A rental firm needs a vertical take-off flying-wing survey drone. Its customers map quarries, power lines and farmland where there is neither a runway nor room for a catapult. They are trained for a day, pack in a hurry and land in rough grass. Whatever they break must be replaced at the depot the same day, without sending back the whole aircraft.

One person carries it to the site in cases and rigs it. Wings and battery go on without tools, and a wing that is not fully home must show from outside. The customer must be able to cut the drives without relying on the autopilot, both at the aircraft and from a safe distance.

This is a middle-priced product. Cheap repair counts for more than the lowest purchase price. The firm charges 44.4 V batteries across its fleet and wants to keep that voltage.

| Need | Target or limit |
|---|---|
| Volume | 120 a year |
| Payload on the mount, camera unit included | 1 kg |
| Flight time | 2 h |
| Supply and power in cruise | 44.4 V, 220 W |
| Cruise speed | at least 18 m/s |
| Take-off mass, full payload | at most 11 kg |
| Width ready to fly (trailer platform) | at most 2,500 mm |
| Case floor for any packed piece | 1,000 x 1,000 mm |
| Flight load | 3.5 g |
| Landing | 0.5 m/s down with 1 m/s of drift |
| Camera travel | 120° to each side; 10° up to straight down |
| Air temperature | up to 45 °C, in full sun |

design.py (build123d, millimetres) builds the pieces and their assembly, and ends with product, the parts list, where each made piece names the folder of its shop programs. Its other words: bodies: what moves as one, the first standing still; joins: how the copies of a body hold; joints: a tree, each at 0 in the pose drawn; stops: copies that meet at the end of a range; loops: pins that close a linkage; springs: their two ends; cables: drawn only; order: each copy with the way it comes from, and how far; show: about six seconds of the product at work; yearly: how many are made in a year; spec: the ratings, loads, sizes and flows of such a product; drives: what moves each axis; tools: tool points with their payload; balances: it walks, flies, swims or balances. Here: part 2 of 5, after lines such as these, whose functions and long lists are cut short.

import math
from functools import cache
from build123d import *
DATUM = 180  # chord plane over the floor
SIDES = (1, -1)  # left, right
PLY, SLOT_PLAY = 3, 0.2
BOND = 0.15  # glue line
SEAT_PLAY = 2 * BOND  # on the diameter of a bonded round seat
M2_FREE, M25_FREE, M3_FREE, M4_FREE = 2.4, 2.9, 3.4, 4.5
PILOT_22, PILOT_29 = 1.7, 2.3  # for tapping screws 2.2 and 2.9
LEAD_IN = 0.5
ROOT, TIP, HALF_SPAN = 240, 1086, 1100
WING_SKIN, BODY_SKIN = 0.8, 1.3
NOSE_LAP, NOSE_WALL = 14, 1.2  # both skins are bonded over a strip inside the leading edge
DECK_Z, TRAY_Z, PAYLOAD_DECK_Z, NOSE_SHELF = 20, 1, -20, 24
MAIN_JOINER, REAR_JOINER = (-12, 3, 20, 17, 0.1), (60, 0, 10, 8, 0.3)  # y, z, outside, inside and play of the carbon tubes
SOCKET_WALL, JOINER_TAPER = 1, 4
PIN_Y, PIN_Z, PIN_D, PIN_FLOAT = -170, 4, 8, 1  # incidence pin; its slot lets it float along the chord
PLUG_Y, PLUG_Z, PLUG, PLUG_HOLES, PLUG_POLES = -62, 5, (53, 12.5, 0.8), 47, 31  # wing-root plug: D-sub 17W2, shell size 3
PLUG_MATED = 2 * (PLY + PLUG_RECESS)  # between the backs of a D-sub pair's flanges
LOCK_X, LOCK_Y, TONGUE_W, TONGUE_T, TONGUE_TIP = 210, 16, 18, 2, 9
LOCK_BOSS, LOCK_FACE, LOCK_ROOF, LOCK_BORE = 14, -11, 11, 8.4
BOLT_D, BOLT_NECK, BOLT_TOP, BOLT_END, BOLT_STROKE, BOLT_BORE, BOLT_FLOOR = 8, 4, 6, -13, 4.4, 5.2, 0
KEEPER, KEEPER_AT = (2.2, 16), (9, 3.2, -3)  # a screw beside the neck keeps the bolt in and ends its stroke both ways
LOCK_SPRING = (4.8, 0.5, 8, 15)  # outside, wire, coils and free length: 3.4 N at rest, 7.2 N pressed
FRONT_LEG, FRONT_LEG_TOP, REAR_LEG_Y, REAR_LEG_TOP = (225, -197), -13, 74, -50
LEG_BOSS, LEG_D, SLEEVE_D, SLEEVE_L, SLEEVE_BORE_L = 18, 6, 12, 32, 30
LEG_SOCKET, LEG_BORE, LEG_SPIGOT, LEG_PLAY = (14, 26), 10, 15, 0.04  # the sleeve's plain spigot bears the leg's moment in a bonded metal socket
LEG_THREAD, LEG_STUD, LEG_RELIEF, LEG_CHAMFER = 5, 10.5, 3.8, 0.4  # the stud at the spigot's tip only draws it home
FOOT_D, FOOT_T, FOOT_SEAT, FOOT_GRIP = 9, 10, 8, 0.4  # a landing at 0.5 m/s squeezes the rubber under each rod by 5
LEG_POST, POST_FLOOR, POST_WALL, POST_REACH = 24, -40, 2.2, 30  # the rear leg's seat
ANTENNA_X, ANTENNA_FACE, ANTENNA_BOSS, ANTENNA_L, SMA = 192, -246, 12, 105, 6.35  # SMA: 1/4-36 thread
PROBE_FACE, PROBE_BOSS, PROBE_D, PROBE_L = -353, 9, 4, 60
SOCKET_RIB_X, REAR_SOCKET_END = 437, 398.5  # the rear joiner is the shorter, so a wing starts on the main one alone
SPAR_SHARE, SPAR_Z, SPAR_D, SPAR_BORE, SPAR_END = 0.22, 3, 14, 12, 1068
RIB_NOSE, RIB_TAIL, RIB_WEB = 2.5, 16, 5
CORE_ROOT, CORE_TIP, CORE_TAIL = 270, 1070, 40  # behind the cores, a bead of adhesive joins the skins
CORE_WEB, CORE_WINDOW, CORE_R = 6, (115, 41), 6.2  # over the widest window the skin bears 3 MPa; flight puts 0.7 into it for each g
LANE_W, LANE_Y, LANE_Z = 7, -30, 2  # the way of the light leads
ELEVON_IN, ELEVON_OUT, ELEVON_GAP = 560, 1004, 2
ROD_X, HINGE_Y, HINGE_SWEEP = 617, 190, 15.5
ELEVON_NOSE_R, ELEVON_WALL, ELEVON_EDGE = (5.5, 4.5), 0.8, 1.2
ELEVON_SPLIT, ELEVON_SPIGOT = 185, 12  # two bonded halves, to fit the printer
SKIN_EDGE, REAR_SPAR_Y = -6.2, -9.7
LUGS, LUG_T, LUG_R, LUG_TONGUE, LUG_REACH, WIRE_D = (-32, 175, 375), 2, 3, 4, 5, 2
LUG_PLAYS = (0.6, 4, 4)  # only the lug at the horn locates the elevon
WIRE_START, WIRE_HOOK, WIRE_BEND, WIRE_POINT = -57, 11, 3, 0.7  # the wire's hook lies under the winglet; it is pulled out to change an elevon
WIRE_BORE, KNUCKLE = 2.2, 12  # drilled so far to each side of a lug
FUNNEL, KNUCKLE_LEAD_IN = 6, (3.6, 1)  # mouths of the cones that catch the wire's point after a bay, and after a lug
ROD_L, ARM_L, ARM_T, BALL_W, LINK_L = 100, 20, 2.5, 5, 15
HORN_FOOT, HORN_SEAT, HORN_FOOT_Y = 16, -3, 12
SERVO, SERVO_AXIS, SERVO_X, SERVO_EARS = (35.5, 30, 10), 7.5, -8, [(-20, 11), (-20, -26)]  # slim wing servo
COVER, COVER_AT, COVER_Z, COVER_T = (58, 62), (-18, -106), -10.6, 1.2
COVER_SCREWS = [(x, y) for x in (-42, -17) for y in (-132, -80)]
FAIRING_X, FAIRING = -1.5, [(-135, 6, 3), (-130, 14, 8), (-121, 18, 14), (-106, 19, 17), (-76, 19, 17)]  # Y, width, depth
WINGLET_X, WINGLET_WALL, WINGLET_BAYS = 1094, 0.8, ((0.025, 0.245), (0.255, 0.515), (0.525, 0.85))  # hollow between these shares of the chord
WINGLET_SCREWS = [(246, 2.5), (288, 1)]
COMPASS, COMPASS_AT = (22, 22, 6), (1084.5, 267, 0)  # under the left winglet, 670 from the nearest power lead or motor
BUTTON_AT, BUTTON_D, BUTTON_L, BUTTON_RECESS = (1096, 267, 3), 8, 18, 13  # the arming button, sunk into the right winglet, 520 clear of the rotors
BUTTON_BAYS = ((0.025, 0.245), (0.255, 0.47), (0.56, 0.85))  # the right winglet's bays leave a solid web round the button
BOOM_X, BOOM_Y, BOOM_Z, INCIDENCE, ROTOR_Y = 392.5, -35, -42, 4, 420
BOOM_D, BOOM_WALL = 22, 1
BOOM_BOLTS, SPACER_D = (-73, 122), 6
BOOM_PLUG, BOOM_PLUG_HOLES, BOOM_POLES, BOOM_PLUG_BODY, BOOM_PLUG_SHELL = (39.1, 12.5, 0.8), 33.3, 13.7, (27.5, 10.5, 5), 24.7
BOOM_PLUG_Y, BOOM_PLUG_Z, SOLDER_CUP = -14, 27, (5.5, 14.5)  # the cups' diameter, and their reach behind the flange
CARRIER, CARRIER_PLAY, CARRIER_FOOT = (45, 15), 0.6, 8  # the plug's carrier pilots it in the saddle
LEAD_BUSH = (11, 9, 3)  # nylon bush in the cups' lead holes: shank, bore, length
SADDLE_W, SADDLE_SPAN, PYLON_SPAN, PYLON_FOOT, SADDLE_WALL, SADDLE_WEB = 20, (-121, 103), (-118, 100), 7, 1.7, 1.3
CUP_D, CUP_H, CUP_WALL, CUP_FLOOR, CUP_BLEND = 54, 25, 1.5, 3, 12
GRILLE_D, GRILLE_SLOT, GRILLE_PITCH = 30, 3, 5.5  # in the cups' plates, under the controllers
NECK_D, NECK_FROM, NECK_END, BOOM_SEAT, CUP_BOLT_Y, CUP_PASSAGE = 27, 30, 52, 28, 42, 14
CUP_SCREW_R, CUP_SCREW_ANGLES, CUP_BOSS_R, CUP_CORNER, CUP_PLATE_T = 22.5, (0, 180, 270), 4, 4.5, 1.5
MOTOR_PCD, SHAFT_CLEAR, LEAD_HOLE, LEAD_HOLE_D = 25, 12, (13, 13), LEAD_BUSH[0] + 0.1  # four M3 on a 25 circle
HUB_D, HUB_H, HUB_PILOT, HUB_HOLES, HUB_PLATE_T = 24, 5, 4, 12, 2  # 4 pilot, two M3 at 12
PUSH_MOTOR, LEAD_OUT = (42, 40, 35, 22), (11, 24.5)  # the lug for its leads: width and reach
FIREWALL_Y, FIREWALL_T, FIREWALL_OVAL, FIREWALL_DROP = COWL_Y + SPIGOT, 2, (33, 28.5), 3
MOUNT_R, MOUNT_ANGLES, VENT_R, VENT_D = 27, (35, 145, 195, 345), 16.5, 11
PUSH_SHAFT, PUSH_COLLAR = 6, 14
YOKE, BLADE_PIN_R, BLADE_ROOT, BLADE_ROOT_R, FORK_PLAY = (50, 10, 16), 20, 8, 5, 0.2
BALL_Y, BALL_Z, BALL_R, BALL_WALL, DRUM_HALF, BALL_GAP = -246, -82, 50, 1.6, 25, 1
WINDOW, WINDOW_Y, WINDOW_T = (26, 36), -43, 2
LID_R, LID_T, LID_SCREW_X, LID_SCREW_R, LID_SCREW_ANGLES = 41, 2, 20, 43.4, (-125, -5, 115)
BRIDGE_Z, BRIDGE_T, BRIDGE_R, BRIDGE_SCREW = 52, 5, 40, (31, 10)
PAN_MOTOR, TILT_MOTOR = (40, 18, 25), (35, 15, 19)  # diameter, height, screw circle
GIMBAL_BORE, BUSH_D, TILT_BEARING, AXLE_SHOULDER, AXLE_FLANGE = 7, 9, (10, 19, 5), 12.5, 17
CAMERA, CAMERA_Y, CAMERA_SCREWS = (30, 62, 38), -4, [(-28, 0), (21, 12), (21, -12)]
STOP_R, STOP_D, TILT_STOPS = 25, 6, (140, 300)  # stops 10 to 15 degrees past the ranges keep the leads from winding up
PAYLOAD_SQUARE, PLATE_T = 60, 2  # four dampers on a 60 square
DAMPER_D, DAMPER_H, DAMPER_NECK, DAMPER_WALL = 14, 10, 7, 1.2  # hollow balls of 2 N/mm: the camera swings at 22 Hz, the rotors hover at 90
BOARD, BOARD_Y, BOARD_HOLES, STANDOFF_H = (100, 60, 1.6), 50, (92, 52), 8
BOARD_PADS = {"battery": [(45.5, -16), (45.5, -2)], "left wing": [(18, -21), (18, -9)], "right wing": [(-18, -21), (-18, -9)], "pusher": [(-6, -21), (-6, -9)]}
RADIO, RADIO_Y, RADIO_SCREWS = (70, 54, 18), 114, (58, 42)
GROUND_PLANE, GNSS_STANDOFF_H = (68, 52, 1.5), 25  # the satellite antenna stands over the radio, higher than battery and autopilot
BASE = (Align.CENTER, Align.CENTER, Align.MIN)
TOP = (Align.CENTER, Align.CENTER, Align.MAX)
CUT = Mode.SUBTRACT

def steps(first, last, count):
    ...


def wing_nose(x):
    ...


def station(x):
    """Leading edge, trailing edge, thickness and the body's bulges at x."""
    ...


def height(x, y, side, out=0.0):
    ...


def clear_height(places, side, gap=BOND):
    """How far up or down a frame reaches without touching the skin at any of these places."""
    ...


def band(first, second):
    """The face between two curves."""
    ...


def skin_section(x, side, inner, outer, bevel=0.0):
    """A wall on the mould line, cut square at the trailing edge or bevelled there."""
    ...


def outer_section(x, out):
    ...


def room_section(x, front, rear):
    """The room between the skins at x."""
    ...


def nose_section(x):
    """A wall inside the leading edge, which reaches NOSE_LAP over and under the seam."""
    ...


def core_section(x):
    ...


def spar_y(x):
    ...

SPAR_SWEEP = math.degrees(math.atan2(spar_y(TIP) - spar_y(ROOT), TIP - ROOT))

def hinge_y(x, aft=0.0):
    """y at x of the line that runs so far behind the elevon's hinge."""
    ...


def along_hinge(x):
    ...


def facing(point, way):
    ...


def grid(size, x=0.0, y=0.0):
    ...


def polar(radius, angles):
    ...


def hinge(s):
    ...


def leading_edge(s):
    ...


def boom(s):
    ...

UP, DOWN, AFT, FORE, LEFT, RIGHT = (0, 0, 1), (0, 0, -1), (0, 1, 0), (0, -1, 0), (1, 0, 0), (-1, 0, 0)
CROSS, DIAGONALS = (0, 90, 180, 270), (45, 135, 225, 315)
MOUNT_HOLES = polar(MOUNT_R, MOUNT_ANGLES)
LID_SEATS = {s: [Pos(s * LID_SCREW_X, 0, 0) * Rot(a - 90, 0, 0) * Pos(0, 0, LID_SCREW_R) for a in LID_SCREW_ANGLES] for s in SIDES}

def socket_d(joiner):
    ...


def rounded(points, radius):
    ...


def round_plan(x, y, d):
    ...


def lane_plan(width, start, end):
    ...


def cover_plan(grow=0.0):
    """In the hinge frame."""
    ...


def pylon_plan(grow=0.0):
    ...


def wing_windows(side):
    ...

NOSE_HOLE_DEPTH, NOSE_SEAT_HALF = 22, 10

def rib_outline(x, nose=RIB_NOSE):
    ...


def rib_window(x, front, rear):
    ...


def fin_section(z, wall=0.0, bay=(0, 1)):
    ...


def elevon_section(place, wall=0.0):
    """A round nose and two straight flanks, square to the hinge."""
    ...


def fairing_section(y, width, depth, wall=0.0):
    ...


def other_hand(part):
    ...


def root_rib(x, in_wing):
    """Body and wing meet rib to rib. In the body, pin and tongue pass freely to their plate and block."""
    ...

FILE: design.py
def make_rear_leg_seat():
    """A hollow post. Its sleeve on the rear socket and its flange under the deck take the leg's moment."""
    y, z = REAR_JOINER[:2]
    bore, half = socket_d(REAR_JOINER) + SEAT_PLAY, LEG_POST / 2
    front, rear, hollow = y - bore / 2 - POST_WALL, REAR_LEG_Y + half, REAR_LEG_TOP + LEG_SOCKET[1] + POST_WALL
    with BuildPart() as seat:
        with BuildSketch(Plane.YZ):
            Polygon((front, DECK_Z), (front, z), (REAR_LEG_Y - half, POST_FLOOR), (rear, POST_FLOOR), (rear, DECK_Z), align=None)
        extrude(amount=half, both=True)
        with Locations((0, REAR_LEG_Y, REAR_LEG_TOP)):
            Cylinder(LEG_BOSS / 2, LEG_SOCKET[1], align=BASE)
        with Locations((0, (front + rear) / 2, DECK_Z)):
            Box(2 * POST_REACH, rear - front, POST_WALL, align=TOP)
        with BuildSketch(Plane.YZ):
            Polygon((front + POST_WALL, DECK_Z), (front + POST_WALL, z), (y, hollow), (rear - POST_WALL, hollow), (rear - POST_WALL, DECK_Z), align=None)
        extrude(amount=half - POST_WALL, both=True, mode=CUT)
        with Locations(facing((0, y, z), LEFT)):
            Cylinder(bore / 2 + POST_WALL - 0.2, 2 * POST_REACH)
            Cylinder(bore / 2, 2 * POST_REACH, mode=CUT)
        with Locations(facing((0, REAR_LEG_Y, REAR_LEG_TOP), DOWN)):
            CounterSinkHole((LEG_SOCKET[0] + SEAT_PLAY) / 2, LEG_SOCKET[0] / 2 + LEAD_IN, LEG_SOCKET[1], 90)
    return seat.part


def nose_seat(x, face, boss, bore):
    """A block inside the leading edge, whose boss stands out through the seam."""
    with BuildPart() as seat:
        loft([room_section(place, station(abs(place))[0] + RIB_NOSE, face + NOSE_HOLE_DEPTH + 4) for place in steps(x - NOSE_SEAT_HALF, x + NOSE_SEAT_HALF, 4)])
        with Locations(facing((x, face, 0), AFT)):
            Cylinder(boss / 2, NOSE_HOLE_DEPTH - 1, align=BASE)
        with Locations(facing((x, face, 0), FORE)):
            CounterSinkHole((bore + SEAT_PLAY) / 2, bore / 2 + LEAD_IN, 40, 90)
    return seat.part


def make_probe_seat():
    return nose_seat(0, PROBE_FACE, PROBE_BOSS, PROBE_D)


def make_left_antenna_seat():
    return nose_seat(ANTENNA_X, ANTENNA_FACE, ANTENNA_BOSS, SMA)


def make_right_antenna_seat():
    return other_hand(make_left_antenna_seat())


def nose_strip(first, last, count=1):
    """X runs along the wing's leading edge."""
    with BuildPart() as strip:
        loft([leading_edge(1).inverse() * nose_section(x) for x in steps(first + BOND, last - BOND, count)])
    return strip.part


@cache
def make_left_body_nose_strip():
    return nose_strip(NOSE_SEAT_HALF, ANTENNA_X - NOSE_SEAT_HALF, 22)


def make_right_body_nose_strip():
    return other_hand(make_left_body_nose_strip())


def make_lock_block():
    """About the bolt; the wing's tongue comes in along -X, through a flared mouth. The boss passes through the lower shell and is dished for a finger."""
    length, slot, (keeper_x, keeper_y, keeper_z) = ROOT - PLY - LOCK_X, (TONGUE_W + 1, TONGUE_T + 1), KEEPER_AT
    with BuildPart() as block:
        with Locations((length, 0, 0)):
            Box(length + TONGUE_TIP, TONGUE_W + 6, 11, align=(Align.MAX, Align.CENTER, Align.CENTER))
            Box(2, TONGUE_W + 10, 17, align=(Align.MAX, Align.CENTER, Align.CENTER))  # bears on the body rib
        with Locations((0, 0, LOCK_FACE)):
            Cylinder(LOCK_BOSS / 2, LOCK_ROOF + 1.3 - LOCK_FACE, align=BASE)
        for x, flare in ((-TONGUE_TIP, 0), (length - 5, 0), (length, 2)):
            with BuildSketch(Plane.YZ.offset(x)):
                with Locations((0, TONGUE_T / 2)):
                    Rectangle(slot[0] + flare, slot[1] + flare)
        loft(ruled=True, mode=CUT)
        with Locations(facing((0, 0, LOCK_FACE), DOWN)):
            CounterSinkHole(LOCK_BORE / 2, LOCK_BOSS / 2 - 1, LOCK_ROOF - LOCK_FACE, 90)
        with Locations((keeper_x, keeper_y, keeper_z)):
            Box(length, 5, 6, align=(Align.MIN, Align.CENTER, Align.CENTER), mode=CUT)
        with Locations(facing(KEEPER_AT, LEFT)):
            Hole(PILOT_22 / 2, keeper_x + TONGUE_TIP)
    return block.part


def make_lock_tongue():
    """About its keyhole; the head lies behind the wing's root rib."""
    neck, half, slot = ROOT + PLY - LOCK_X, TONGUE_W / 2, BOLT_NECK / 2 + 0.2
    side = [(2 - TONGUE_TIP, slot), (-TONGUE_TIP, slot + 1.5), (-TONGUE_TIP, half - 2), (4 - TONGUE_TIP, half), (neck, half), (neck, half + 3), (neck + 4, half + 3)]
    with BuildPart() as tongue:
        with BuildSketch():
            Polygon((0, -slot), *[(x, -y) for x, y in side], *reversed(side), (0, slot), align=None)
            Circle((BOLT_D + 0.3) / 2, mode=CUT)
            with Locations((neck / 2 + 3, 0)):
                SlotOverall(neck - 12, TONGUE_W - 9, mode=CUT)
        extrude(amount=TONGUE_T)
    return tongue.part


NECK_TOP, NECK_BOTTOM = KEEPER_AT[2] + KEEPER[0] / 2, KEEPER_AT[2] - KEEPER[0] / 2 - BOLT_STROKE


def make_lock_bolt():
    """Button, neck and bolt, with a bore for the spring."""
    with BuildPart() as bolt:
        with Locations((0, 0, BOLT_END)):
            Cylinder(BOLT_D / 2, BOLT_TOP - BOLT_END, align=BASE)
        chamfer(bolt.edges().group_by(Axis.Z)[-1], LEAD_IN)
        with Locations((0, 0, NECK_BOTTOM)):
            Cylinder(BOLT_D / 2, NECK_TOP - NECK_BOTTOM, align=BASE, mode=CUT)
            Cylinder(BOLT_NECK / 2, NECK_TOP - NECK_BOTTOM, align=BASE)
        with Locations((0, 0, BOLT_TOP)):
            Hole(BOLT_BORE / 2, BOLT_TOP - BOLT_FLOOR)
    return bolt.part


def make_lock_spring():
    outside, wire = LOCK_SPRING[:2]
    with BuildPart() as spring:
        Cylinder(outside / 2, LOCK_ROOF - BOLT_FLOOR, align=BASE)
        Hole(outside / 2 - wire)
    return spring.part


PIN_L, PIN_COLLAR, PIN_COLLAR_T = 16, 14, 3


def make_incidence_pin():
    with BuildPart() as pin:
        Cylinder(PIN_COLLAR / 2, PIN_COLLAR_T, align=TOP)
        Cylinder(PIN_D / 2, PIN_L, align=BASE)
        chamfer(pin.edges().group_by(Axis.Z)[-1], 1)
    return pin.part


def make_leg_sleeve():
    """About its shoulder."""
    with BuildPart() as sleeve:
        Cylinder(SLEEVE_D / 2, SLEEVE_L, align=TOP)
        for d, length in ((LEG_BORE - LEG_PLAY, LEG_SPIGOT), (LEG_THREAD, LEG_SPIGOT + LEG_STUD)):  # spigot, and M5 stud
            Cylinder(d / 2, length, align=BASE)
            chamfer(sleeve.edges().group_by(Axis.Z)[-1], LEAD_IN)
        with Locations((0, 0, LEG_SPIGOT + 1)):  # thread relief
            Cylinder(LEG_THREAD / 2, 2, mode=CUT)
            Cylinder(LEG_RELIEF / 2, 2)
        with Locations(facing((0, 0, -SLEEVE_L), DOWN)):
            CounterSinkHole((LEG_D + 0.1) / 2, LEG_D / 2 + LEAD_IN, SLEEVE_BORE_L, 90)
    return sleeve.part


LEG_DRILL, LEG_REAMED, LEG_DRILLED = LEG_BORE - 0.2, LEG_SPIGOT + 0.5, LEG_SPIGOT + 1
LEG_TAPPED = LEG_DRILLED + 0.3 * (LEG_DRILL - LEG_THREAD)  # where the drill's point ends in the thread


def make_leg_socket():
    """About its mouth: a reamed bore, and M5 behind it."""
    outside, length = LEG_SOCKET[0] / 2, LEG_SOCKET[1]
    with BuildPart() as socket:
        with BuildSketch(Plane.XZ):
            Polygon((LEG_BORE / 2 + LEG_CHAMFER, 0), (outside, 0), (outside, length), (LEG_THREAD / 2, length), (LEG_THREAD / 2, LEG_TAPPED), (LEG_DRILL / 2, LEG_DRILLED),
                    (LEG_DRILL / 2, LEG_REAMED), (LEG_BORE / 2, LEG_REAMED), (LEG_BORE / 2, LEG_CHAMFER), align=None)
        revolve()
    return socket.part


def leg_length(top):
    return DATUM + top - SLEEVE_L + SLEEVE_BORE_L - FOOT_T


def leg_rod(top):
    with BuildPart() as rod:
        Cylinder(LEG_D / 2, leg_length(top), align=BASE)
    return rod.part


def make_front_leg():
    return leg_rod(FRONT_LEG_TOP)


def make_rear_leg():
    return leg_rod(REAR_LEG_TOP)


def make_payload_plate():
    with BuildPart() as plate:
        with BuildSketch():
            RectangleRounded(PAYLOAD_SQUARE + 12, PAYLOAD_SQUARE + 12, 6)
            with PolarLocations(PAYLOAD_SQUARE / 2 + 16, 4):
                Circle(22, mode=CUT)
            Circle((BUSH_D + SLOT_PLAY) / 2, mode=CUT)
            with Locations(*polar(PAN_MOTOR[2] / 2, DIAGONALS)):
                Circle(M25_FREE / 2, mode=CUT)
            with GridLocations(PAYLOAD_SQUARE, PAYLOAD_SQUARE, 2, 2):
                Circle(DAMPER_NECK / 2, mode=CUT)
        extrude(amount=PLATE_T)
    return plate.part


def make_ground_plane():
    with BuildPart() as plate:
        with BuildSketch():
            RectangleRounded(*GROUND_PLANE[:2], 5)
            with Locations(*grid(RADIO_SCREWS)):
                Circle(M3_FREE / 2, mode=CUT)
        extrude(amount=GROUND_PLANE[2])
    return plate.part


def make_power_board():
    with BuildPart() as board:
        with BuildSketch():
            Rectangle(*BOARD[:2])
            with Locations(*grid(BOARD_HOLES)):
                Circle(3.2 / 2, mode=CUT)
            for name, pads in BOARD_PADS.items():
                with Locations(*pads):
                    Circle((4.4 if name == "battery" else 3.6) / 2, mode=CUT)
        extrude(amount=BOARD[2])
    return board.part


# ================================================================ Wings

@cache
def wing_skin(side):
    with BuildPart() as skin:
        loft([skin_section(x, side, 0, WING_SKIN) for x in steps(ROOT + BOND, TIP - BOND, 2)])
        extrude(list(wing_windows(side).values()), 40, both=True, mode=CUT)
    return skin.part


def make_left_upper_skin():
    return wing_skin(1)


def make_left_lower_skin():
    return wing_skin(-1)


def make_right_upper_skin():
    return other_hand(wing_skin(1))


def make_right_lower_skin():
    return other_hand(wing_skin(-1))


def slant_hole(y, z, d, sweep, more=0.0):
    """A swept tube or wire crosses a rib at a slant, so its hole is a slot; more lengthens it aft."""
    slant = math.radians(sweep)
    with BuildSketch() as hole:
        with Locations((y + more / 2, z)):
            SlotOverall(round(d / math.cos(slant) + PLY * math.tan(slant) + SEAT_PLAY + more, 1), d + SEAT_PLAY)
    return hole.sketch


def spar_hole(x):
    return slant_hole(spar_y(x + PLY / 2), SPAR_Z, SPAR_D, SPAR_SWEEP)


def wire_hole(x, more=0.0):
    return slant_hole(hinge_y(x + PLY / 2), 0, WIRE_D, HINGE_SWEEP, more)


def wing_rib(x, *openings, nose=NOSE_LAP):
    """The nose strips run on in front of it."""
    with BuildPart() as rib:
        with BuildSketch():
            add(rib_outline(x, nose))
            add(openings, mode=CUT)
        extrude(amount=PLY)
    return rib.part


BAY_RIB_X, END_RIB_X, TIP_RIB_X = ELEVON_IN - ELEVON_GAP - PLY, ELEVON_OUT + ELEVON_GAP, TIP - PLY


def make_wing_root_rib():
    return root_rib(ROOT, True)


def make_socket_rib():
    """Its web stops the main joiner."""
    x = SOCKET_RIB_X
    return wing_rib(x, spar_hole(x), round_plan(LANE_Y, LANE_Z, LANE_W), *(rib_window(x, *span) for span in ((-104, -74), (8, 48), (56, 100))))


def make_bay_rib():
    x = BAY_RIB_X
    return wing_rib(x, spar_hole(x), *(rib_window(x, *span) for span in ((-48, -24), (12, 72), (80, 126))))


def make_end_rib():
    x = END_RIB_X
    return wing_rib(x, spar_hole(x), wire_hole(x), rib_window(x, 198, 250), round_plan(COMPASS_AT[1], LANE_Z - 1, LANE_W - 1))


def make_tip_rib():
    with BuildSketch() as slot:
        with Locations((COMPASS_AT[1], COMPASS_AT[2] + COMPASS[2] / 2)):
            Rectangle(COMPASS[1] + SLOT_PLAY, COMPASS[2] + SLOT_PLAY)
            Circle((BUTTON_D + 0.6) / 2)  # on the right, the arming button passes here
    return wing_rib(TIP_RIB_X, wire_hole(TIP_RIB_X, WIRE_BEND / 2), slot.sketch, *(round_plan(y, z, M3_FREE) for y, z in WINGLET_SCREWS), nose=RIB_NOSE)


STRIP_ENDS = steps(ROOT + PLY, TIP_RIB_X, 3)  # three lengths, to fit the printer


def make_left_root_nose_strip():
    return nose_strip(*STRIP_ENDS[:2])


def make_left_mid_nose_strip():
    return nose_strip(*STRIP_ENDS[1:3])


def make_left_tip_nose_strip():
    return nose_strip(*STRIP_ENDS[2:])


def make_right_root_nose_strip():
    return other_hand(make_left_root_nose_strip())


def make_right_mid_nose_strip():
    return other_hand(make_left_mid_nose_strip())


def make_right_tip_nose_strip():
    return other_hand(make_left_tip_nose_strip())


# ---- Foam cores. They bed both skins, and space and clock the ribs while the wing lies in its cradle

CORE_SPANS = {"root": (CORE_ROOT, BOOM_X - SADDLE_W / 2), "socket": (BOOM_X + SADDLE_W / 2, SOCKET_RIB_X), "bay": (SOCKET_RIB_X + PLY, BAY_RIB_X),
              "main": (BAY_RIB_X + PLY, END_RIB_X), "tip": (END_RIB_X + PLY, CORE_TIP)}
SERVO_INLET = -ROD_L - 8  # in the hinge frame
LANE = [(BOOM_X, LANE_Y), (SOCKET_RIB_X + 12, LANE_Y), tuple((hinge(1) * Pos(-100, SERVO_INLET)).position)[:2]]
SERVO_LANE = [LANE[-1], tuple((hinge(1) * Pos(SERVO_X - SERVO[0], SERVO_INLET)).position)[:2]]
COMPASS_LANE = [LANE[-1], (567, 63), (575, 140), (995, COMPASS_AT[1]), (COMPASS_AT[0] - COMPASS[0] / 2, COMPASS_AT[1])]


def core_corners(name):
    """x, front and rear at both ends."""
    first, last = CORE_SPANS[name]
    rear = {"main": lambda x: hinge_y(x, REAR_SPAR_Y - BOND), "tip": lambda x: hinge_y(x, -2 * WIRE_D)}.get(name, lambda x: station(x)[1] - CORE_TAIL)
    return [(x, wing_nose(x) + NOSE_LAP, rear(x)) for x in (first + BOND, last - BOND)]


def core_channels(name):
    """What is sunk into a core from above: the floor, and the faces of its plan."""
    def for_tube(d, z, start, end):
        return z - d / 2 - BOND, [lane_plan(d + 2 * SEAT_PLAY, start, end)]

    def for_leads(*lanes):
        return LANE_Z - 2, [lane_plan(LANE_W, a, b) for lane in lanes for a, b in zip(lane, lane[1:])]

    main, rear = (for_tube(socket_d(joiner), joiner[1], (ROOT, joiner[0]), (SOCKET_RIB_X, joiner[0])) for joiner in (MAIN_JOINER, REAR_JOINER))
    fan = [(CORE_ROOT - 10, PLUG_Y - 22), (BOOM_X, BOOM_Y + BOOM_PLUG_Y - 15), (BOOM_X, LANE_Y + LANE_W / 2), (BOOM_X - 35, LANE_Y + LANE_W / 2), (CORE_ROOT - 10, PLUG_Y + 22)]
    lugs = [round_plan(*tuple((hinge(1) * Pos(place, REAR_SPAR_Y)).position)[:2], 8) for place in LUGS]
    return {"spar": for_tube(SPAR_D, SPAR_Z, (ROOT, spar_y(ROOT)), (TIP, spar_y(TIP))), **{
        "root": {"main socket": main, "rear socket": rear, "leads": (LANE_Z - 2, [rounded(fan, 3.2)])},
        "socket": {"main socket": main, "leads": for_leads(LANE[:2])},
        "bay": {"leads": for_leads(LANE, SERVO_LANE)},
        "main": {"leads": for_leads(SERVO_LANE, COMPASS_LANE), "servo bay and hinge lugs": (COVER_Z - 1, [hinge(1) * cover_plan(2.7), *lugs])},
        "tip": {"leads": for_leads(COMPASS_LANE[3:])}}[name]}


def core_windows(name):
    """Rows of windows along the span, between the core's edges and its channels."""
    (x0, front0, rear0), (x1, front1, rear1) = core_corners(name)

    def line(y0, y1=None):
        return lambda x: y0 + ((y1 or y0) - y0) * (x - x0) / (x1 - x0)

    front, rear = line(front0, front1), line(rear0, rear1)
    before_spar, behind_spar = (line(spar_y(x0) + t * (SPAR_D / 2 + 1), spar_y(x1) + t * (SPAR_D / 2 + 1)) for t in (-1, 1))
    (_, behind_main), (before_rear, behind_rear) = ([line(joiner[0] + t * (socket_d(joiner) / 2 + SEAT_PLAY)) for t in (-1, 1)] for joiner in (MAIN_JOINER, REAR_JOINER))
    zones = {"root": [(behind_main, before_rear), (behind_rear, rear)], "socket": [(behind_main, rear)], "tip": [(behind_spar, line(COMPASS_AT[1] - LANE_W / 2))]}.get(name, [(behind_spar, rear)])
    ends, windows = steps(x0 + CORE_WEB / 2, x1 - CORE_WEB / 2, math.ceil((x1 - x0) / CORE_WINDOW[0])), []
    for k, (first, last) in enumerate(zip(ends, ends[1:])):
        xs, behind_servo = (first + CORE_WEB / 2, last - CORE_WEB / 2), [(lambda x: hinge_y(x, COVER_AT[1] + COVER[1] / 2 + 14), rear)]
        for low, high in [(front, before_spar), *(behind_servo if (name, k) == ("main", 0) else zones)]:
            count = math.ceil((high(xs[0]) - low(xs[0]) - CORE_WEB) / (CORE_WINDOW[1] + CORE_WEB))
            inner, outer = (steps(low(x) + CORE_WEB / 2, high(x) - CORE_WEB / 2, count) for x in xs)
            if outer[1] - outer[0] - CORE_WEB > 2.4 * CORE_R:
                windows += [rounded([(xs[0], inner[n] + CORE_WEB / 2), (xs[1], outer[n] + CORE_WEB / 2), (xs[1], outer[n + 1] - CORE_WEB / 2), (xs[0], inner[n + 1] - CORE_WEB / 2)], CORE_R) for n in range(count)]
    return windows


@cache
def foam_core(name):
    (x0, front0, rear0), (x1, front1, rear1) = core_corners(name)
    with BuildPart() as core:
        loft([core_section(x) for x in (x0 - 1, x1 + 1)])
        with BuildSketch():
            Polygon((x0, front0), (x1, front1), (x1, rear1), (x0, rear0), align=None)
        extrude(amount=30, both=True, mode=Mode.INTERSECT)
        extrude(core_windows(name), 30, both=True, mode=CUT)
        for floor, faces in core_channels(name).values():
            extrude([Pos(0, 0, floor) * face for face in faces], 40, dir=UP, mode=CUT)
    return core.part


def make_left_root_core():
    return foam_core("root")


def make_left_socket_core():
    return foam_core("socket")


def make_left_bay_core():
    return foam_core("bay")


def make_left_main_core():
    return foam_core("main")


def make_left_tip_core():
    return foam_core("tip")


def make_right_root_core():
    return other_hand(foam_core("root"))


def make_right_socket_core():
    return other_hand(foam_core("socket"))


def make_right_bay_core():
    return other_hand(foam_core("bay"))


def make_right_main_core():
    return other_hand(foam_core("main"))


def make_right_tip_core():
    return other_hand(foam_core("tip"))


# ---- Hinges, servo bays, winglets and saddles

def make_rear_spar():
    """Along the hinge frame's X, with a slot for each hinge lug."""
    slant = math.tan(math.radians(HINGE_SWEEP))
    ends = along_hinge(BAY_RIB_X + PLY) + (REAR_SPAR_Y + PLY) * slant, along_hinge(END_RIB_X) + REAR_SPAR_Y * slant
    reach = lambda place, side: clear_height([tuple((hinge(1) * Pos(place, REAR_SPAR_Y + PLY)).position)[:2]], side)
    with BuildPart() as spar:
        with BuildSketch():
            add(band(*([(place, reach(place, side)) for place in steps(*ends, 6)] for side in SIDES)))
            with Locations(*[(place, 0) for place in LUGS]):
                Rectangle(LUG_T + SLOT_PLAY, LUG_TONGUE + SLOT_PLAY, mode=CUT)
        extrude(amount=PLY)
    return spar.part


def make_hinge_lug():
    """About the hinge wire; its shoulders stop on the rear spar."""
    shoulder = REAR_SPAR_Y + PLY
    with BuildPart() as lug:
        with BuildSketch():
            Circle(LUG_R)
            Rectangle(-shoulder, 2 * LUG_R, align=(Align.MAX, Align.CENTER))
            Rectangle(LUG_REACH - shoulder, LUG_TONGUE, align=(Align.MAX, Align.CENTER))
            Circle((WIRE_D + 0.1) / 2, mode=CUT)
        extrude(amount=LUG_T)
    return lug.part


WIRE_L, WIRE_ANGLE = along_hinge(TIP + WIRE_D / 2 + 0.1) - WIRE_START, 90 - HINGE_SWEEP


def make_hinge_wire():
    """Along Z, and pointed; its hook is bent to lie flat on the tip rib."""
    along, across = polar(WIRE_HOOK, [WIRE_ANGLE])[0]
    with BuildPart() as wire:
        with BuildLine(Plane.XZ):
            FilletPolyline((0, 0), (0, WIRE_L), (across, WIRE_L + along), radius=WIRE_BEND)
        with BuildSketch():
            Circle(WIRE_D / 2)
        sweep()
        chamfer([face.outer_wire().edge() for face in wire.faces().filter_by(GeomType.PLANE)], WIRE_POINT)
    return wire.part


HORN_X, HORN_PEG_Y = -(BALL_W + ARM_T) / 2, HORN_FOOT_Y + 4
INNER_BAY, OUTER_BAY = (HORN_X + 12, LUGS[1] - 10), (ELEVON_SPLIT - 1, LUGS[2] - 10)


def elevon_half(span, end, keep, bay, funnels, spigot=0):
    """Hollow between its solid knuckles; one end is cut along the airstream. The wire comes in from the tip, and meets a cone at every knuckle."""
    with BuildPart() as elevon:
        loft([elevon_section(place) for place in span])
        split(bisect_by=Plane(hinge(1).inverse() * Plane.YZ.offset(end).location), keep=keep)
        if spigot:
            loft([elevon_section(place, ELEVON_WALL + BOND) for place in (ELEVON_SPLIT - 1, ELEVON_SPLIT + spigot)])
        loft([elevon_section(place, ELEVON_WALL) for place in bay], mode=CUT)
        with Locations(Rot(0, 90, 0)):
            Cylinder(WIRE_BORE / 2, 1000, mode=CUT)
        for mouth, lug in funnels:
            with Locations(facing((mouth, 0, 0), (lug - mouth, 0, 0))):
                Cone(FUNNEL / 2, WIRE_BORE / 2, abs(lug - mouth) - KNUCKLE, align=BASE, mode=CUT)
        with Locations(*[facing((place - (LUG_T + play) / 2, 0, 0), RIGHT) for place, play in zip(LUGS, LUG_PLAYS)]):
            Cone(KNUCKLE_LEAD_IN[0] / 2, WIRE_BORE / 2, KNUCKLE_LEAD_IN[1], align=BASE, mode=CUT)
        with Locations(facing((HORN_X + 11, 9, 0), LEFT)):
            Cylinder(2, 1000, align=BASE, mode=CUT)  # way out for the powder
        for place, play in zip(LUGS, LUG_PLAYS):
            with Locations((place, LUG_R + 1, 0)):
                Box(LUG_T + play, 12, 14, align=(Align.CENTER, Align.MAX, Align.CENTER), mode=CUT)
    return elevon.part


@cache
def make_left_inner_elevon():
    funnels = [(along_hinge(ELEVON_IN) - 1, LUGS[0]), (INNER_BAY[0], LUGS[0]), (ELEVON_SPLIT + ELEVON_SPIGOT, LUGS[1])]  # the first lets the drill in
    with BuildPart() as elevon:
        add(elevon_half((along_hinge(ELEVON_IN) - 10, ELEVON_SPLIT), ELEVON_IN, Keep.TOP, INNER_BAY, funnels, ELEVON_SPIGOT))
        with Locations((HORN_X, HORN_FOOT_Y, HORN_SEAT)):
            Box(HORN_FOOT + 0.4, HORN_FOOT + 0.4, 5, align=TOP, mode=CUT)
        with Locations((HORN_X, HORN_PEG_Y, HORN_SEAT)):
            Cylinder(2 + BOND, 3.5, align=BASE, mode=CUT)
    return elevon.part


@cache
def make_left_outer_elevon():
    return elevon_half((ELEVON_SPLIT, along_hinge(ELEVON_OUT) + 20), ELEVON_OUT, Keep.BOTTOM, OUTER_BAY, [(along_hinge(ELEVON_OUT) + 1, LUGS[2])])


def make_right_inner_elevon():
    return other_hand(make_left_inner_elevon())


def make_right_outer_elevon():
    return other_hand(make_left_outer_elevon())


def make_elevon_horn():
    """In the hinge frame, about its own middle plane."""
    foot_t = 3
    with BuildPart() as horn:
        with Locations((0, HORN_FOOT_Y, HORN_SEAT)):
            Box(HORN_FOOT, HORN_FOOT, foot_t, align=TOP)
        with Locations((0, HORN_PEG_Y, HORN_SEAT)):
            Cylinder(2, 3, align=BASE)
        with BuildSketch(Plane.YZ):
            Polygon((HORN_FOOT_Y - HORN_FOOT / 2, HORN_SEAT - foot_t), (-3, -ARM_L + 1.8), (2.4, -ARM_L - 2.4), (HORN_FOOT_Y + HORN_FOOT / 2, HORN_SEAT - foot_t), align=None)
            with Locations((0, -ARM_L)):
                Circle(3.6)
                Circle(2.2 / 2, mode=CUT)
        extrude(amount=ARM_T / 2, both=True)
    return horn.part


EARS = [(SERVO_X + x, y - ROD_L) for x, y in SERVO_EARS]


@cache
def make_left_servo_frame():
    """In the hinge frame: a wall between the skins round the bay, with bosses for the servo's ears and the cover."""
    with BuildPart() as room:
        loft([room_section(x, 20, 150) for x in (570, 630, 690)])
    with BuildPart() as frame:
        with BuildSketch(Plane.XY.offset(-15)):
            add(cover_plan(2.4))
            add(cover_plan(0.4), mode=CUT)
        extrude(amount=40)
        for spots, low in ((COVER_SCREWS, COVER_Z + 2.6), (EARS, 1)):
            with BuildSketch(Plane.XY.offset(low)):
                for x, y in spots:
                    wall = COVER_AT[1] + math.copysign(COVER[1] / 2 + 1, y - COVER_AT[1])
                    with Locations((x, y)):
                        Circle(3)
                    with Locations((x, (y + wall) / 2)):
                        Rectangle(3, abs(wall - y))
                with Locations(*spots):
                    Circle(PILOT_22 / 2, mode=CUT)
            extrude(amount=25 - low)
        add(hinge(1).inverse() * room.part, mode=Mode.INTERSECT)
        with Locations(facing((COVER_AT[0] - COVER[0] / 2, SERVO_INLET, LANE_Z), LEFT)):
            Cylinder(4, 10, mode=CUT)  # for the lead and its plug
    return frame.part


def make_right_servo_frame():
    return other_hand(make_left_servo_frame())


@cache
def make_left_servo_cover():
    with BuildPart() as cover:
        with BuildSketch(Plane.XY.offset(COVER_Z)):
            add(cover_plan())
        extrude(amount=COVER_T)
        loft([fairing_section(*row) for row in FAIRING], ruled=True)
        loft([fairing_section(*row, 1) for row in (*FAIRING[:-1], (FAIRING[-1][0] + 2, *FAIRING[-1][1:]))], ruled=True, mode=CUT)
        with Locations(*[(x, y, COVER_Z) for x, y in COVER_SCREWS]):
            Cylinder(3, 2.6, align=BASE)
            Hole(M2_FREE / 2)
    return cover.part


def make_right_servo_cover():
    return other_hand(make_left_servo_cover())


WINGLET_SEAT = WINGLET_X + 3  # under the screws' heads

def tip_fin(with_button):
    """In the left wing's place; the right winglet also holds the arming button."""
    levels = [-13, -11, -8, -4, 0, 7, 14, 28, 45, 65, 90, 115, 140, 165, 185, 200, 212, 220, 226, 230]
    with BuildPart() as winglet:
        loft([fin_section(z) for z in levels])
        extrude(outer_section(TIP, WING_SKIN), WINGLET_X - TIP - 0.2, dir=LEFT)
        for bay in BUTTON_BAYS if with_button else WINGLET_BAYS:
            with BuildPart(mode=CUT):  # round the screws' bosses
                loft([fin_section(z, WINGLET_WALL, bay) for z in levels if -8 <= z <= 220])
                with Locations(*[facing((WINGLET_X, y, z), LEFT) for y, z in WINGLET_SCREWS]):
                    Cylinder(4.2, 20, mode=CUT)
        for y, length in ((218, 36), (280, 5) if with_button else (COMPASS_AT[1], COMPASS[1] + 4)):  # pockets at the root, which also let the powder out
            with Locations((TIP, y, 3)):
                Box(WINGLET_X - TIP + 2, length, 7, align=(Align.MIN, Align.CENTER, Align.CENTER), mode=CUT)
        with BuildSketch(Plane.YZ.offset(TIP)):  # keeps the hinge wire in by its hook
            with Locations((hinge_y(TIP) + WIRE_HOOK / 2, 0)):
                SlotOverall(WIRE_HOOK + 5, WIRE_D + 0.8)
        extrude(amount=WIRE_D + 0.3, mode=CUT)
        with Locations(*[facing((HALF_SPAN + 1, y, z), LEFT) for y, z in WINGLET_SCREWS]):
            CounterBoreHole(M3_FREE / 2, 3.2, HALF_SPAN + 1 - WINGLET_SEAT, 20)
        if with_button:
            with Locations(facing((HALF_SPAN + 1, *BUTTON_AT[1:]), LEFT)):
                CounterBoreHole((BUTTON_D + SEAT_PLAY) / 2, BUTTON_RECESS / 2, HALF_SPAN + 1 - BUTTON_AT[0], 20)
    return winglet.part


def make_left_winglet():
    return tip_fin(False)


def make_right_winglet():
    return other_hand(tip_fin(True))


BOOM_PLUG_SCREWS, BOOM_PLUG_POLES = ([(s * pitch / 2, 0) for s in SIDES] for pitch in (BOOM_PLUG_HOLES, BOOM_POLES))


@cache
def make_left_saddle():
    """A box that is open to the boom, with a sleeve round each tube, a post for each bolt and a shelf for the boom's socket."""
    sides, shelf = (BOOM_X - SADDLE_W / 2, BOOM_X + SADDLE_W / 2), BOOM_PLUG_Z + PLUG_MATED
    pocket, plug = (CARRIER[0] + CARRIER_PLAY, CARRIER[1] + CARRIER_PLAY), boom(1) * Pos(0, BOOM_PLUG_Y, 0) * Rot(0, 0, 90)
    tubes = [(facing((SOCKET_RIB_X, *MAIN_JOINER[:2]), RIGHT), socket_d(MAIN_JOINER)), (facing((REAR_SOCKET_END, *REAR_JOINER[:2]), RIGHT), socket_d(REAR_JOINER)),
             (Pos(BOOM_X, spar_y(BOOM_X), SPAR_Z) * Rot(0, 0, SPAR_SWEEP) * facing((SADDLE_W, 0, 0), RIGHT), SPAR_D)]
    with BuildPart() as saddle:
        loft([room_section(x, *SADDLE_SPAN) for x in steps(*sides, 2)])
        extrude(pylon_plan(), BOOM_Z, dir=UP)
        split(bisect_by=Plane(boom(1)).offset(PYLON_FOOT))
        with BuildPart(mode=CUT):
            loft([band([(x, y, height(x, y, 1, -BOND - SADDLE_WEB)) for y in steps(*SADDLE_SPAN, 12)], [(x, y, BOOM_Z) for y in steps(*SADDLE_SPAN, 12)]) for x in sides])
            extrude(pylon_plan(-SADDLE_WALL), 60, both=True, mode=Mode.INTERSECT)
            for place, d in tubes:
                with Locations(place):
                    Cylinder((d + SEAT_PLAY) / 2 + SADDLE_WEB, 200, mode=CUT)
            with Locations(*[boom(1) * Pos(0, y, 0) for y in BOOM_BOLTS]):
                Box(SADDLE_W, 10, BOOM_D, align=BASE, mode=CUT)
                Box(SADDLE_W, SADDLE_WEB, 80, align=BASE, mode=CUT)
            with Locations(plug):
                Box(pocket[0] + 2 * SADDLE_WALL, SADDLE_W, shelf + 7, align=BASE, mode=CUT)
        with Locations(boom(1)):
            Cylinder(BOOM_D / 2, 400, rotation=(90, 0, 0), mode=CUT)
            with Locations(*[facing((0, y, BOOM_D / 2), DOWN) for y in BOOM_BOLTS]):
                Cylinder(SPACER_D / 2 + 0.3, 3, align=BASE, mode=CUT)
                CounterBoreHole(M4_FREE / 2, 2.5, 6, 9.5)
        with Locations(plug):
            Box(*pocket, shelf, align=BASE, mode=CUT)
            Box(BOOM_PLUG_BODY[0] + 0.8, BOOM_PLUG_BODY[1] + 0.8, shelf + 7, align=BASE, mode=CUT)
            with Locations(*[facing((x, y, shelf), DOWN) for x, y in BOOM_PLUG_SCREWS]):
                Hole(PILOT_22 / 2, 7)
            with Locations((0, 0, shelf + SOLDER_CUP[1])):  # the leads leave toward the root
                Box(BOOM_POLES + 6, SADDLE_W, 13, align=(Align.CENTER, Align.MIN, Align.MIN), mode=CUT)
        for place, d in tubes:
            with Locations(place):
                Cylinder((d + SEAT_PLAY) / 2, 100, align=BASE, mode=CUT)
        with Locations(facing((BOOM_X, LANE_Y, LANE_Z + 1), LEFT)):
            Cylinder(LANE_W / 2, 30, mode=CUT)
        with BuildSketch(Plane.YZ.offset(BOOM_X)):
            add(rib_window(BOOM_X, 4, 48))
        extrude(amount=SADDLE_W, both=True, mode=CUT)
    return saddle.part


def make_right_saddle():
    return other_hand(make_left_saddle())


# ================================================================ Booms and drives

BOOM_HOLES = [*((t * (ROTOR_Y - CUP_BOLT_Y), M3_FREE) for t in SIDES), *((y, SPACER_D + 0.1) for y in BOOM_BOLTS)]  # y, diameter
BOOM_LEAD_HOLES = [(0, BOOM_PLUG_Y + along) for along, _ in BOOM_PLUG_POLES]  # one under each pole


def make_boom():
    with BuildPart() as tube:
        with BuildSketch(Plane.XZ):
            Circle(BOOM_D / 2)
            Circle(BOOM_D / 2 - BOOM_WALL, mode=CUT)
        extrude(amount=ROTOR_Y - BOOM_SEAT, both=True)
        for y, d in BOOM_HOLES:
            with Locations((0, y)):
                Hole(d / 2)
        with Locations(*BOOM_LEAD_HOLES):
            Cylinder(LEAD_HOLE_D / 2, BOOM_D, align=BASE, mode=CUT)
    return tube.part


def make_plug_carrier():
    """X along the boom's axis. Two spigots locate it and line the boom's lead holes, and the solder cups lie inside it."""
    with BuildPart() as carrier:
        with Locations((0, 0, CARRIER_FOOT)):
            Box(*CARRIER, BOOM_PLUG_Z - CARRIER_FOOT, align=BASE)
        chamfer(carrier.edges().group_by(Axis.Z)[-1], 1)
        Cylinder(BOOM_D / 2 + BOND, CARRIER[0], rotation=(0, 90, 0), mode=CUT)
        with Locations(*[(x, y, CARRIER_FOOT) for x, y in BOOM_PLUG_POLES]):
            Cylinder((LEAD_HOLE_D - SEAT_PLAY) / 2, BOOM_D / 2, align=BASE)
            Hole(LEAD_BUSH[1] / 2)
        with Locations((0, 0, BOOM_PLUG_Z)):
            Box(BOOM_PLUG_BODY[0] + 0.8, BOOM_PLUG_BODY[1] + 0.8, SOLDER_CUP[1] - 0.5, align=TOP, mode=CUT)
            with Locations(*BOOM_PLUG_SCREWS):
                Hole(PILOT_22 / 2, 8)
    return carrier.part


CUP_SCREWS, MOTOR_SCREWS, CUP_BORE = polar(CUP_SCREW_R, CUP_SCREW_ANGLES), polar(MOTOR_PCD / 2, CROSS), BOOM_D + 0.1


def cup_outline():
    with BuildSketch() as outline:
        Circle(CUP_D / 2)
        Rectangle(NECK_D, NECK_END, align=(Align.CENTER, Align.MIN))
        fillet(outline.vertices().filter_by_position(Axis.Y, 1, NECK_END - 1), CUP_BLEND)
    return outline.sketch


def cup_pocket():
    with BuildSketch() as pocket:
        Circle(CUP_D / 2 - CUP_WALL)
        with Locations(*CUP_SCREWS):
            Circle(CUP_BOSS_R, mode=CUT)
        fillet(pocket.vertices(), CUP_CORNER)
    return pocket.sketch


def make_motor_cup():
    """About the motor's axis and the boom's; the boom comes in along -Y."""
    with BuildPart() as cup:
        extrude(cup_outline(), CUP_H / 2, both=True)
        with BuildSketch(Plane.XZ.offset(-NECK_END)):
            Circle(NECK_D)
            Circle(NECK_D / 2, mode=CUT)
        extrude(amount=NECK_END - NECK_FROM, mode=CUT)
        with BuildSketch(Plane.XY.offset(-CUP_H / 2)):
            add(cup_pocket())
        extrude(amount=CUP_H - CUP_FLOOR, mode=CUT)
        with Locations(facing((0, NECK_END, 0), AFT)):
            CounterSinkHole(CUP_BORE / 2, CUP_BORE / 2 + LEAD_IN, NECK_END - BOOM_SEAT, 90)
            Hole(CUP_PASSAGE / 2, NECK_END - CUP_D / 2 + 6)
        Hole(SHAFT_CLEAR / 2)
        with Locations(*MOTOR_SCREWS, (0, CUP_BOLT_Y)):
            Hole(M3_FREE / 2)
        with Locations(LEAD_HOLE):
            Hole(LEAD_HOLE_D / 2)
        with Locations(*[facing((x, y, -CUP_H / 2), DOWN) for x, y in CUP_SCREWS]):
            Hole(3 / 2, 6)  # M3
            Hole(2.5 / 2, 9)
    return cup.part


def make_cup_plate():
    with BuildPart() as plate:
        with BuildSketch():
            Circle(CUP_D / 2)
            with Locations(*CUP_SCREWS):
                Circle(M3_FREE / 2, mode=CUT)
            with Locations(*polar(21.5, (90, 225, 315))):
                Circle(2.5, mode=CUT)  # vents
            for y in steps(-2 * GRILLE_PITCH, 2 * GRILLE_PITCH, 4):
                with Locations((0, y)):
                    SlotOverall(round(math.sqrt(GRILLE_D**2 - 4 * y**2)), GRILLE_SLOT, mode=CUT)
        extrude(amount=CUP_PLATE_T)
    return plate.part


HUB_SCREWS = polar(HUB_HOLES / 2, (90, 270))


def make_hub_plate():
    with BuildPart() as plate:
        with BuildSketch():
            Circle(HUB_D / 2 - 1.5)
            with Locations(*HUB_SCREWS):
                Circle(M3_FREE / 2, mode=CUT)
        extrude(amount=HUB_PLATE_T)
    return plate.part


def make_firewall():
    """About the motor's axis, with Y down."""
    with BuildPart() as firewall:
        with BuildSketch():
            with Locations((0, FIREWALL_DROP)):
                Ellipse(*FIREWALL_OVAL)
            Circle(SHAFT_CLEAR / 2, mode=CUT)
            with Locations(*MOTOR_SCREWS, *MOUNT_HOLES):
                Circle(M3_FREE / 2, mode=CUT)
            with Locations(*polar(VENT_R, DIAGONALS)):
                Circle(VENT_D / 2, mode=CUT)  # cooling air
            with Locations((0, LEAD_OUT[1] - 5)):
                RectangleRounded(LEAD_OUT[0] + 3, 20, 2, align=(Align.CENTER, Align.MIN), mode=CUT)  # for the leads
        extrude(amount=FIREWALL_T)
    return firewall.part


FORK_FLOOR = BLADE_PIN_R - BLADE_ROOT_R - 0.1  # stops the blades, open and folded


def make_pusher_yoke():
    """X along the blades, Y along the shaft, Z along the blades' pins."""
    with BuildPart() as yoke:
        Box(*YOKE)
        with Locations(*[(s * (FORK_FLOOR + 10), 0) for s in SIDES]):
            Box(20, 20, BLADE_ROOT + FORK_PLAY, mode=CUT)
        with GridLocations(2 * BLADE_PIN_R, 0, 2, 1):
            Hole(3.1 / 2)
        Cylinder(PUSH_SHAFT / 2, 20, rotation=(90, 0, 0), mode=CUT)
        Cylinder(3 / 2, 20, align=BASE, mode=CUT)  # M3 set screw
    return yoke.part


# ================================================================ Camera ball

def make_camera_drum():
    inner = BALL_R - BALL_WALL
    with BuildPart() as drum:
        Sphere(BALL_R, rotation=(0, 90, 0))
        Box(2 * DRUM_HALF, 120, 120, mode=Mode.INTERSECT)
        with BuildPart(mode=CUT):
            Sphere(inner, rotation=(0, 90, 0))
            Box(2 * LID_SCREW_X - 7, 120, 120, mode=Mode.INTERSECT)
            with Locations((0, WINDOW_Y + 1.8, 0)):
                Box(WINDOW[0] + 4, 10, WINDOW[1] + 4, align=(Align.CENTER, Align.MAX, Align.CENTER), mode=CUT)
        Cylinder(LID_R + 0.2, 60, rotation=(0, 90, 0), mode=CUT)
        with BuildSketch(Plane.XZ.offset(-WINDOW_Y)):
            RectangleRounded(WINDOW[0] + 0.4, WINDOW[1] + 0.4, 3.2)
        extrude(amount=10, mode=CUT)
        with BuildSketch(Plane.XZ):
            RectangleRounded(WINDOW[0] - 4, WINDOW[1] - 4, 2)
        extrude(amount=BALL_R, mode=CUT)
        with Locations(*LID_SEATS[1], *LID_SEATS[-1]):
            Cylinder(2.4, 8, align=BASE, mode=CUT)
            Cylinder(M2_FREE / 2, 8, mode=CUT)
    return drum.part


def drum_lid(s):
    """A side of the drum, with a lug for each radial screw."""
    with BuildPart() as lid:
        with Locations(*[seat * Pos(s * (DRUM_HALF - LID_SCREW_X - 4.25), 0, -6) for seat in LID_SEATS[s]]):
            Box(8.5, 7, 9)
        Cylinder(LID_R, 60, rotation=(0, 90, 0), mode=Mode.INTERSECT)
        with Locations(facing((s * DRUM_HALF, 0, 0), (s, 0, 0))):
            Cylinder(LID_R, LID_T, align=TOP)
        with Locations(*LID_SEATS[s]):
            Hole(PILOT_22 / 2, 12)
    return lid.part


TILT_SCREWS, PAN_SCREWS = polar(TILT_MOTOR[2] / 2, DIAGONALS), polar(PAN_MOTOR[2] / 2, DIAGONALS)


def make_motor_lid():
    with BuildPart() as lid:
        add(drum_lid(1))
        with BuildSketch(Plane.YZ.offset(DRUM_HALF)):
            with Locations(*CAMERA_SCREWS):
                Circle(3.5)
        extrude(amount=CAMERA[0] / 2 - DRUM_HALF)
        with BuildSketch(Plane.YZ):
            Circle(GIMBAL_BORE / 2)
            with Locations(*CAMERA_SCREWS, *TILT_SCREWS):
                Circle(M25_FREE / 2)
        extrude(amount=BALL_R, mode=CUT)
    return lid.part


def make_axle_lid():
    with BuildPart() as lid:
        add(drum_lid(-1))
        Cylinder((AXLE_SHOULDER + SEAT_PLAY) / 2, 60, rotation=(0, 90, 0), mode=CUT)
        with Locations(facing((-DRUM_HALF, -STOP_R, 0), RIGHT)):
            Cylinder(STOP_D / 2, 4, align=BASE)  # tilt stop
    return lid.part


AXLE_STEP, AXLE_FLANGE_T, AXLE_SEAT = LID_T + 2, 1.5, TILT_BEARING[0] + 0.01  # m5
BEARING_X, BEARING_SEAT = DRUM_HALF - LID_T + AXLE_STEP, TILT_BEARING[1] + 0.1  # the 6800 bearing is bonded in


def make_tilt_axle():
    """From the face of its flange, which lies inside the lid."""
    with BuildPart() as axle:
        Cylinder(AXLE_FLANGE / 2, AXLE_FLANGE_T, align=TOP)
        Cylinder(AXLE_SHOULDER / 2, AXLE_STEP, align=BASE)
        Cylinder(AXLE_SEAT / 2, AXLE_STEP + TILT_BEARING[2] + 1, align=BASE)
        chamfer(axle.edges().group_by(Axis.Z)[-1], LEAD_IN)
        Hole(GIMBAL_BORE / 2)
    return axle.part


def cheek(s, boss_x, boss_r):
    """A cap of the ball with a neck up to the bridge, and a boss inside that starts at boss_x."""
    with BuildPart() as cap:
        Sphere(BALL_R, rotation=(0, 90, 0))
        with BuildSketch(Plane.XY.offset(BRIDGE_Z)):
            Circle(BRIDGE_R - 1)
            Rectangle(2 * BALL_R, 30, mode=Mode.INTERSECT)
        extrude(amount=-30)
        split(bisect_by=Plane((s * (DRUM_HALF + BALL_GAP), 0, 0), z_dir=(s, 0, 0)))
        with BuildPart(mode=CUT):
            Sphere(BALL_R - BALL_WALL, rotation=(0, 90, 0))
            with Locations(facing((s * boss_x, 0, 0), (s, 0, 0))):
                Cylinder(boss_r, BALL_R, align=BASE, mode=CUT)
        with Locations((s * BRIDGE_SCREW[0], 0, BRIDGE_Z)):
            Hole(3.5, 22)  # for the leads
            with GridLocations(0, 2 * BRIDGE_SCREW[1], 1, 2):
                Hole(PILOT_29 / 2, 9)
    return cap.part


TILT_BASE_X = DRUM_HALF + TILT_MOTOR[1]


def make_motor_cheek():
    with BuildPart() as cap:
        add(cheek(1, TILT_BASE_X, TILT_MOTOR[0] / 2 - 2))
        with Locations(*[facing((BALL_R + 1, y, z), LEFT) for y, z in TILT_SCREWS]):
            CounterBoreHole(M25_FREE / 2, 2.6, BALL_R + 1 - TILT_BASE_X - 3, 12)
    return cap.part


def make_bearing_cheek():
    outside, width = TILT_BEARING[1:]
    with BuildPart() as cap:
        add(cheek(-1, BEARING_X, outside / 2 + 3))
        with BuildPart():  # two ribs for the tilt stop
            with Locations(*[Rot(angle, 0, 0) * Pos(-BEARING_X, outside / 2 + 2, 0) for angle in TILT_STOPS]):
                Box(BALL_R, BALL_R, 2.5, align=(Align.MAX, Align.MIN, Align.CENTER))
            Sphere(BALL_R - BALL_WALL / 2, rotation=(0, 90, 0), mode=Mode.INTERSECT)
        with Locations(facing((-BEARING_X, 0, 0), LEFT)):
            CounterSinkHole(BEARING_SEAT / 2, outside / 2 + LEAD_IN, width, 90)
            Hole(outside / 2 - 1.5, 19)
        with Locations((-BEARING_X - width - 8, 0, 0)):
            Box(10, 6, 16, align=BASE, mode=CUT)  # the camera's lead leaves upward
    return cap.part


BRIDGE_SCREWS = grid((2 * BRIDGE_SCREW[0], 2 * BRIDGE_SCREW[1]))


def make_yoke_bridge():
    with BuildPart() as bridge:
        Cylinder(BRIDGE_R, BRIDGE_T, align=BASE)
        with Locations((0, -STOP_R, 0)):
            Cylinder(STOP_D / 2, PAYLOAD_DECK_Z + PLY - BALL_Z - BRIDGE_Z, align=BASE)  # pan stop
        with BuildSketch():
            SlotCenterToCenter(2 * BRIDGE_SCREW[0], 7)
        extrude(amount=BRIDGE_T - 1.5, mode=CUT)  # channel for the leads
        with Locations((0, 0, BRIDGE_T)):
            CounterSinkHole(GIMBAL_BORE / 2 + 1, GIMBAL_BORE / 2 + 2, BRIDGE_T, 90)
        with Locations(*[facing((x, y, 0), DOWN) for x, y in PAN_SCREWS]):
            CounterBoreHole(M25_FREE / 2, 2.6, 2, BRIDGE_T)
        with Locations(*[(x, y, BRIDGE_T) for x, y in BRIDGE_SCREWS]):
            CounterBoreHole(3.2 / 2, 3, 2, BRIDGE_T)
    return bridge.part


# ================================================================ Bought parts

def hex_socket(z, across, depth):
    with BuildPart() as key:
        with BuildSketch(Plane.XY.offset(z)):
            RegularPolygon(across / 2, 6, major_radius=False)
        extrude(amount=-depth)
    return key.part


@cache
def make_cap_screw(d, length):
    """ISO 4762."""
    head, key = {2: (3.8, 1.5), 3: (5.5, 2.5)}[d]
    with BuildPart() as screw:
        Cylinder(head / 2, d, align=BASE)
        Cylinder(d / 2, length, align=TOP)
        add(hex_socket(d, key, d / 2), mode=CUT)
    return screw.part


@cache
def make_button_screw(d, length):
    """ISO 7380."""
    head, high, key = {2.5: (4.7, 1.4, 1.5), 3: (5.7, 1.65, 2), 4: (7.6, 2.2, 2.5)}[d]
    with BuildPart() as screw:
        with BuildSketch(Plane.XZ):
            with BuildLine():
                Polyline((0.65 * key, high), (0, high), (0, -length), (d / 2, -length), (d / 2, 0), (head / 2, 0), (head / 2, 0.15 * high))
                RadiusArc((head / 2, 0.15 * high), (0.65 * key, high), -0.6 * head)
            make_face()
        revolve()
        add(hex_socket(high, key, 0.6 * high), mode=CUT)
    return screw.part


@cache
def make_tapping_screw(d, length):
    head, high = {2.2: (4.2, 1.8), 2.9: (5.5, 2.4)}[d]
    with BuildPart() as screw:
        with BuildSketch(Plane.XZ):
            Polygon((0, -length), (0.1 * d, -length), (d / 2, 0.8 * d - length), (d / 2, 0), (head / 2, 0), (head / 2, 0.55 * high), (head / 3, high), (0, high), align=None)
        revolve()
        with Locations((0, 0, high)):
            with PolarLocations(0, 2, angular_range=180):
                Box(d, d / 4, high, mode=CUT)
    return screw.part


def make_set_screw():
    """ISO 4026 M3 x 5."""
    with BuildPart() as screw:
        Cylinder(3 / 2, 5, align=TOP)
        add(hex_socket(0, 1.5, 2), mode=CUT)
    return screw.part


@cache
def make_thumb_screw(length):
    """DIN 464 M3."""
    with BuildPart() as screw:
        Cylinder(3, 5, align=BASE)
        with Locations((0, 0, 5)):
            Cylinder(6, 2.5, align=BASE)
            with PolarLocations(6, 18):
                Cylinder(0.35, 2.5, align=BASE, mode=CUT)
        Cylinder(3 / 2, length, align=TOP)
    return screw.part


@cache
def make_nut(d, across, high, collar=0):
    """ISO 4032, or with a collar ISO 10511."""
    with BuildPart() as nut:
        with BuildSketch():
            RegularPolygon(across / 2, 6, major_radius=False)
        extrude(amount=high)
        if collar:
            Cylinder(0.47 * across, high + collar, align=BASE)
        Hole(d / 2)
    return nut.part


def standoff_tap(length):
    return min(length / 2, 6)


def make_standoff(length):
    """Hexagon 5.5 across, tapped M3 from both ends."""
    with BuildPart() as standoff:
        Cylinder(3.25, length, align=BASE)
        chamfer(standoff.edges().filter_by(GeomType.CIRCLE), 0.45)
        with BuildSketch():
            RegularPolygon(5.5 / 2, 6, major_radius=False, rotation=30)
        extrude(amount=length, mode=Mode.INTERSECT)
        with Locations(facing((0, 0, 0), DOWN), (0, 0, length)):
            Hole(3 / 2, standoff_tap(length))
    return standoff.part


@cache
def make_sleeve(outside, bore, length, align=BASE):
    """A tube, spacer, bearing ring or heat-set insert."""
    with BuildPart() as tube:
        Cylinder(outside / 2, length, align=align)
        Hole(bore / 2)
    return tube.part


def make_insert(d, length):
    return make_sleeve(d + 1, d, length, TOP)


def make_socket(joiner, length):
    with BuildPart() as socket:
        add(make_sleeve(socket_d(joiner), joiner[2] + joiner[4], length))
        chamfer(socket.edges().filter_by(GeomType.CIRCLE).sort_by(SortBy.RADIUS)[:2], LEAD_IN)
    return socket.part


def make_joiner(joiner, length):
    """Carbon tube with tapered ends."""
    outside, bore = joiner[2] / 2, joiner[3] / 2
    with BuildPart() as tube:
        with BuildSketch(Plane.XZ):
            Polygon((bore, 0), (bore + 0.3, 0), (outside, JOINER_TAPER), (outside, length - JOINER_TAPER), (bore + 0.3, length), (bore, length), align=None)
        revolve()
    return tube.part


MAIN_JOINER_L, REAR_JOINER_L, SPAR_L = 2 * SOCKET_RIB_X - 1, 2 * REAR_SOCKET_END - 1, (SPAR_END - ROOT) / math.cos(math.radians(SPAR_SWEEP))


def make_spar():
    """Carbon tube, cut flush with the root rib."""
    with BuildPart() as spar:
        with BuildSketch(Plane.YZ.offset(-10)):
            Circle(SPAR_D / 2)
            Circle(SPAR_BORE / 2, mode=CUT)
        extrude(amount=SPAR_L + 10)
        split(bisect_by=Plane((0, 0, 0), z_dir=Vector(1, 0, 0).rotate(Axis.Z, -SPAR_SWEEP)))
    return spar.part


def make_anchor_nut():
    with BuildPart() as nut:
        Cylinder(4.5, 1, align=BASE)
        Cylinder(2.75, 4.5, align=BASE)
        Hole(3 / 2)
    return nut.part
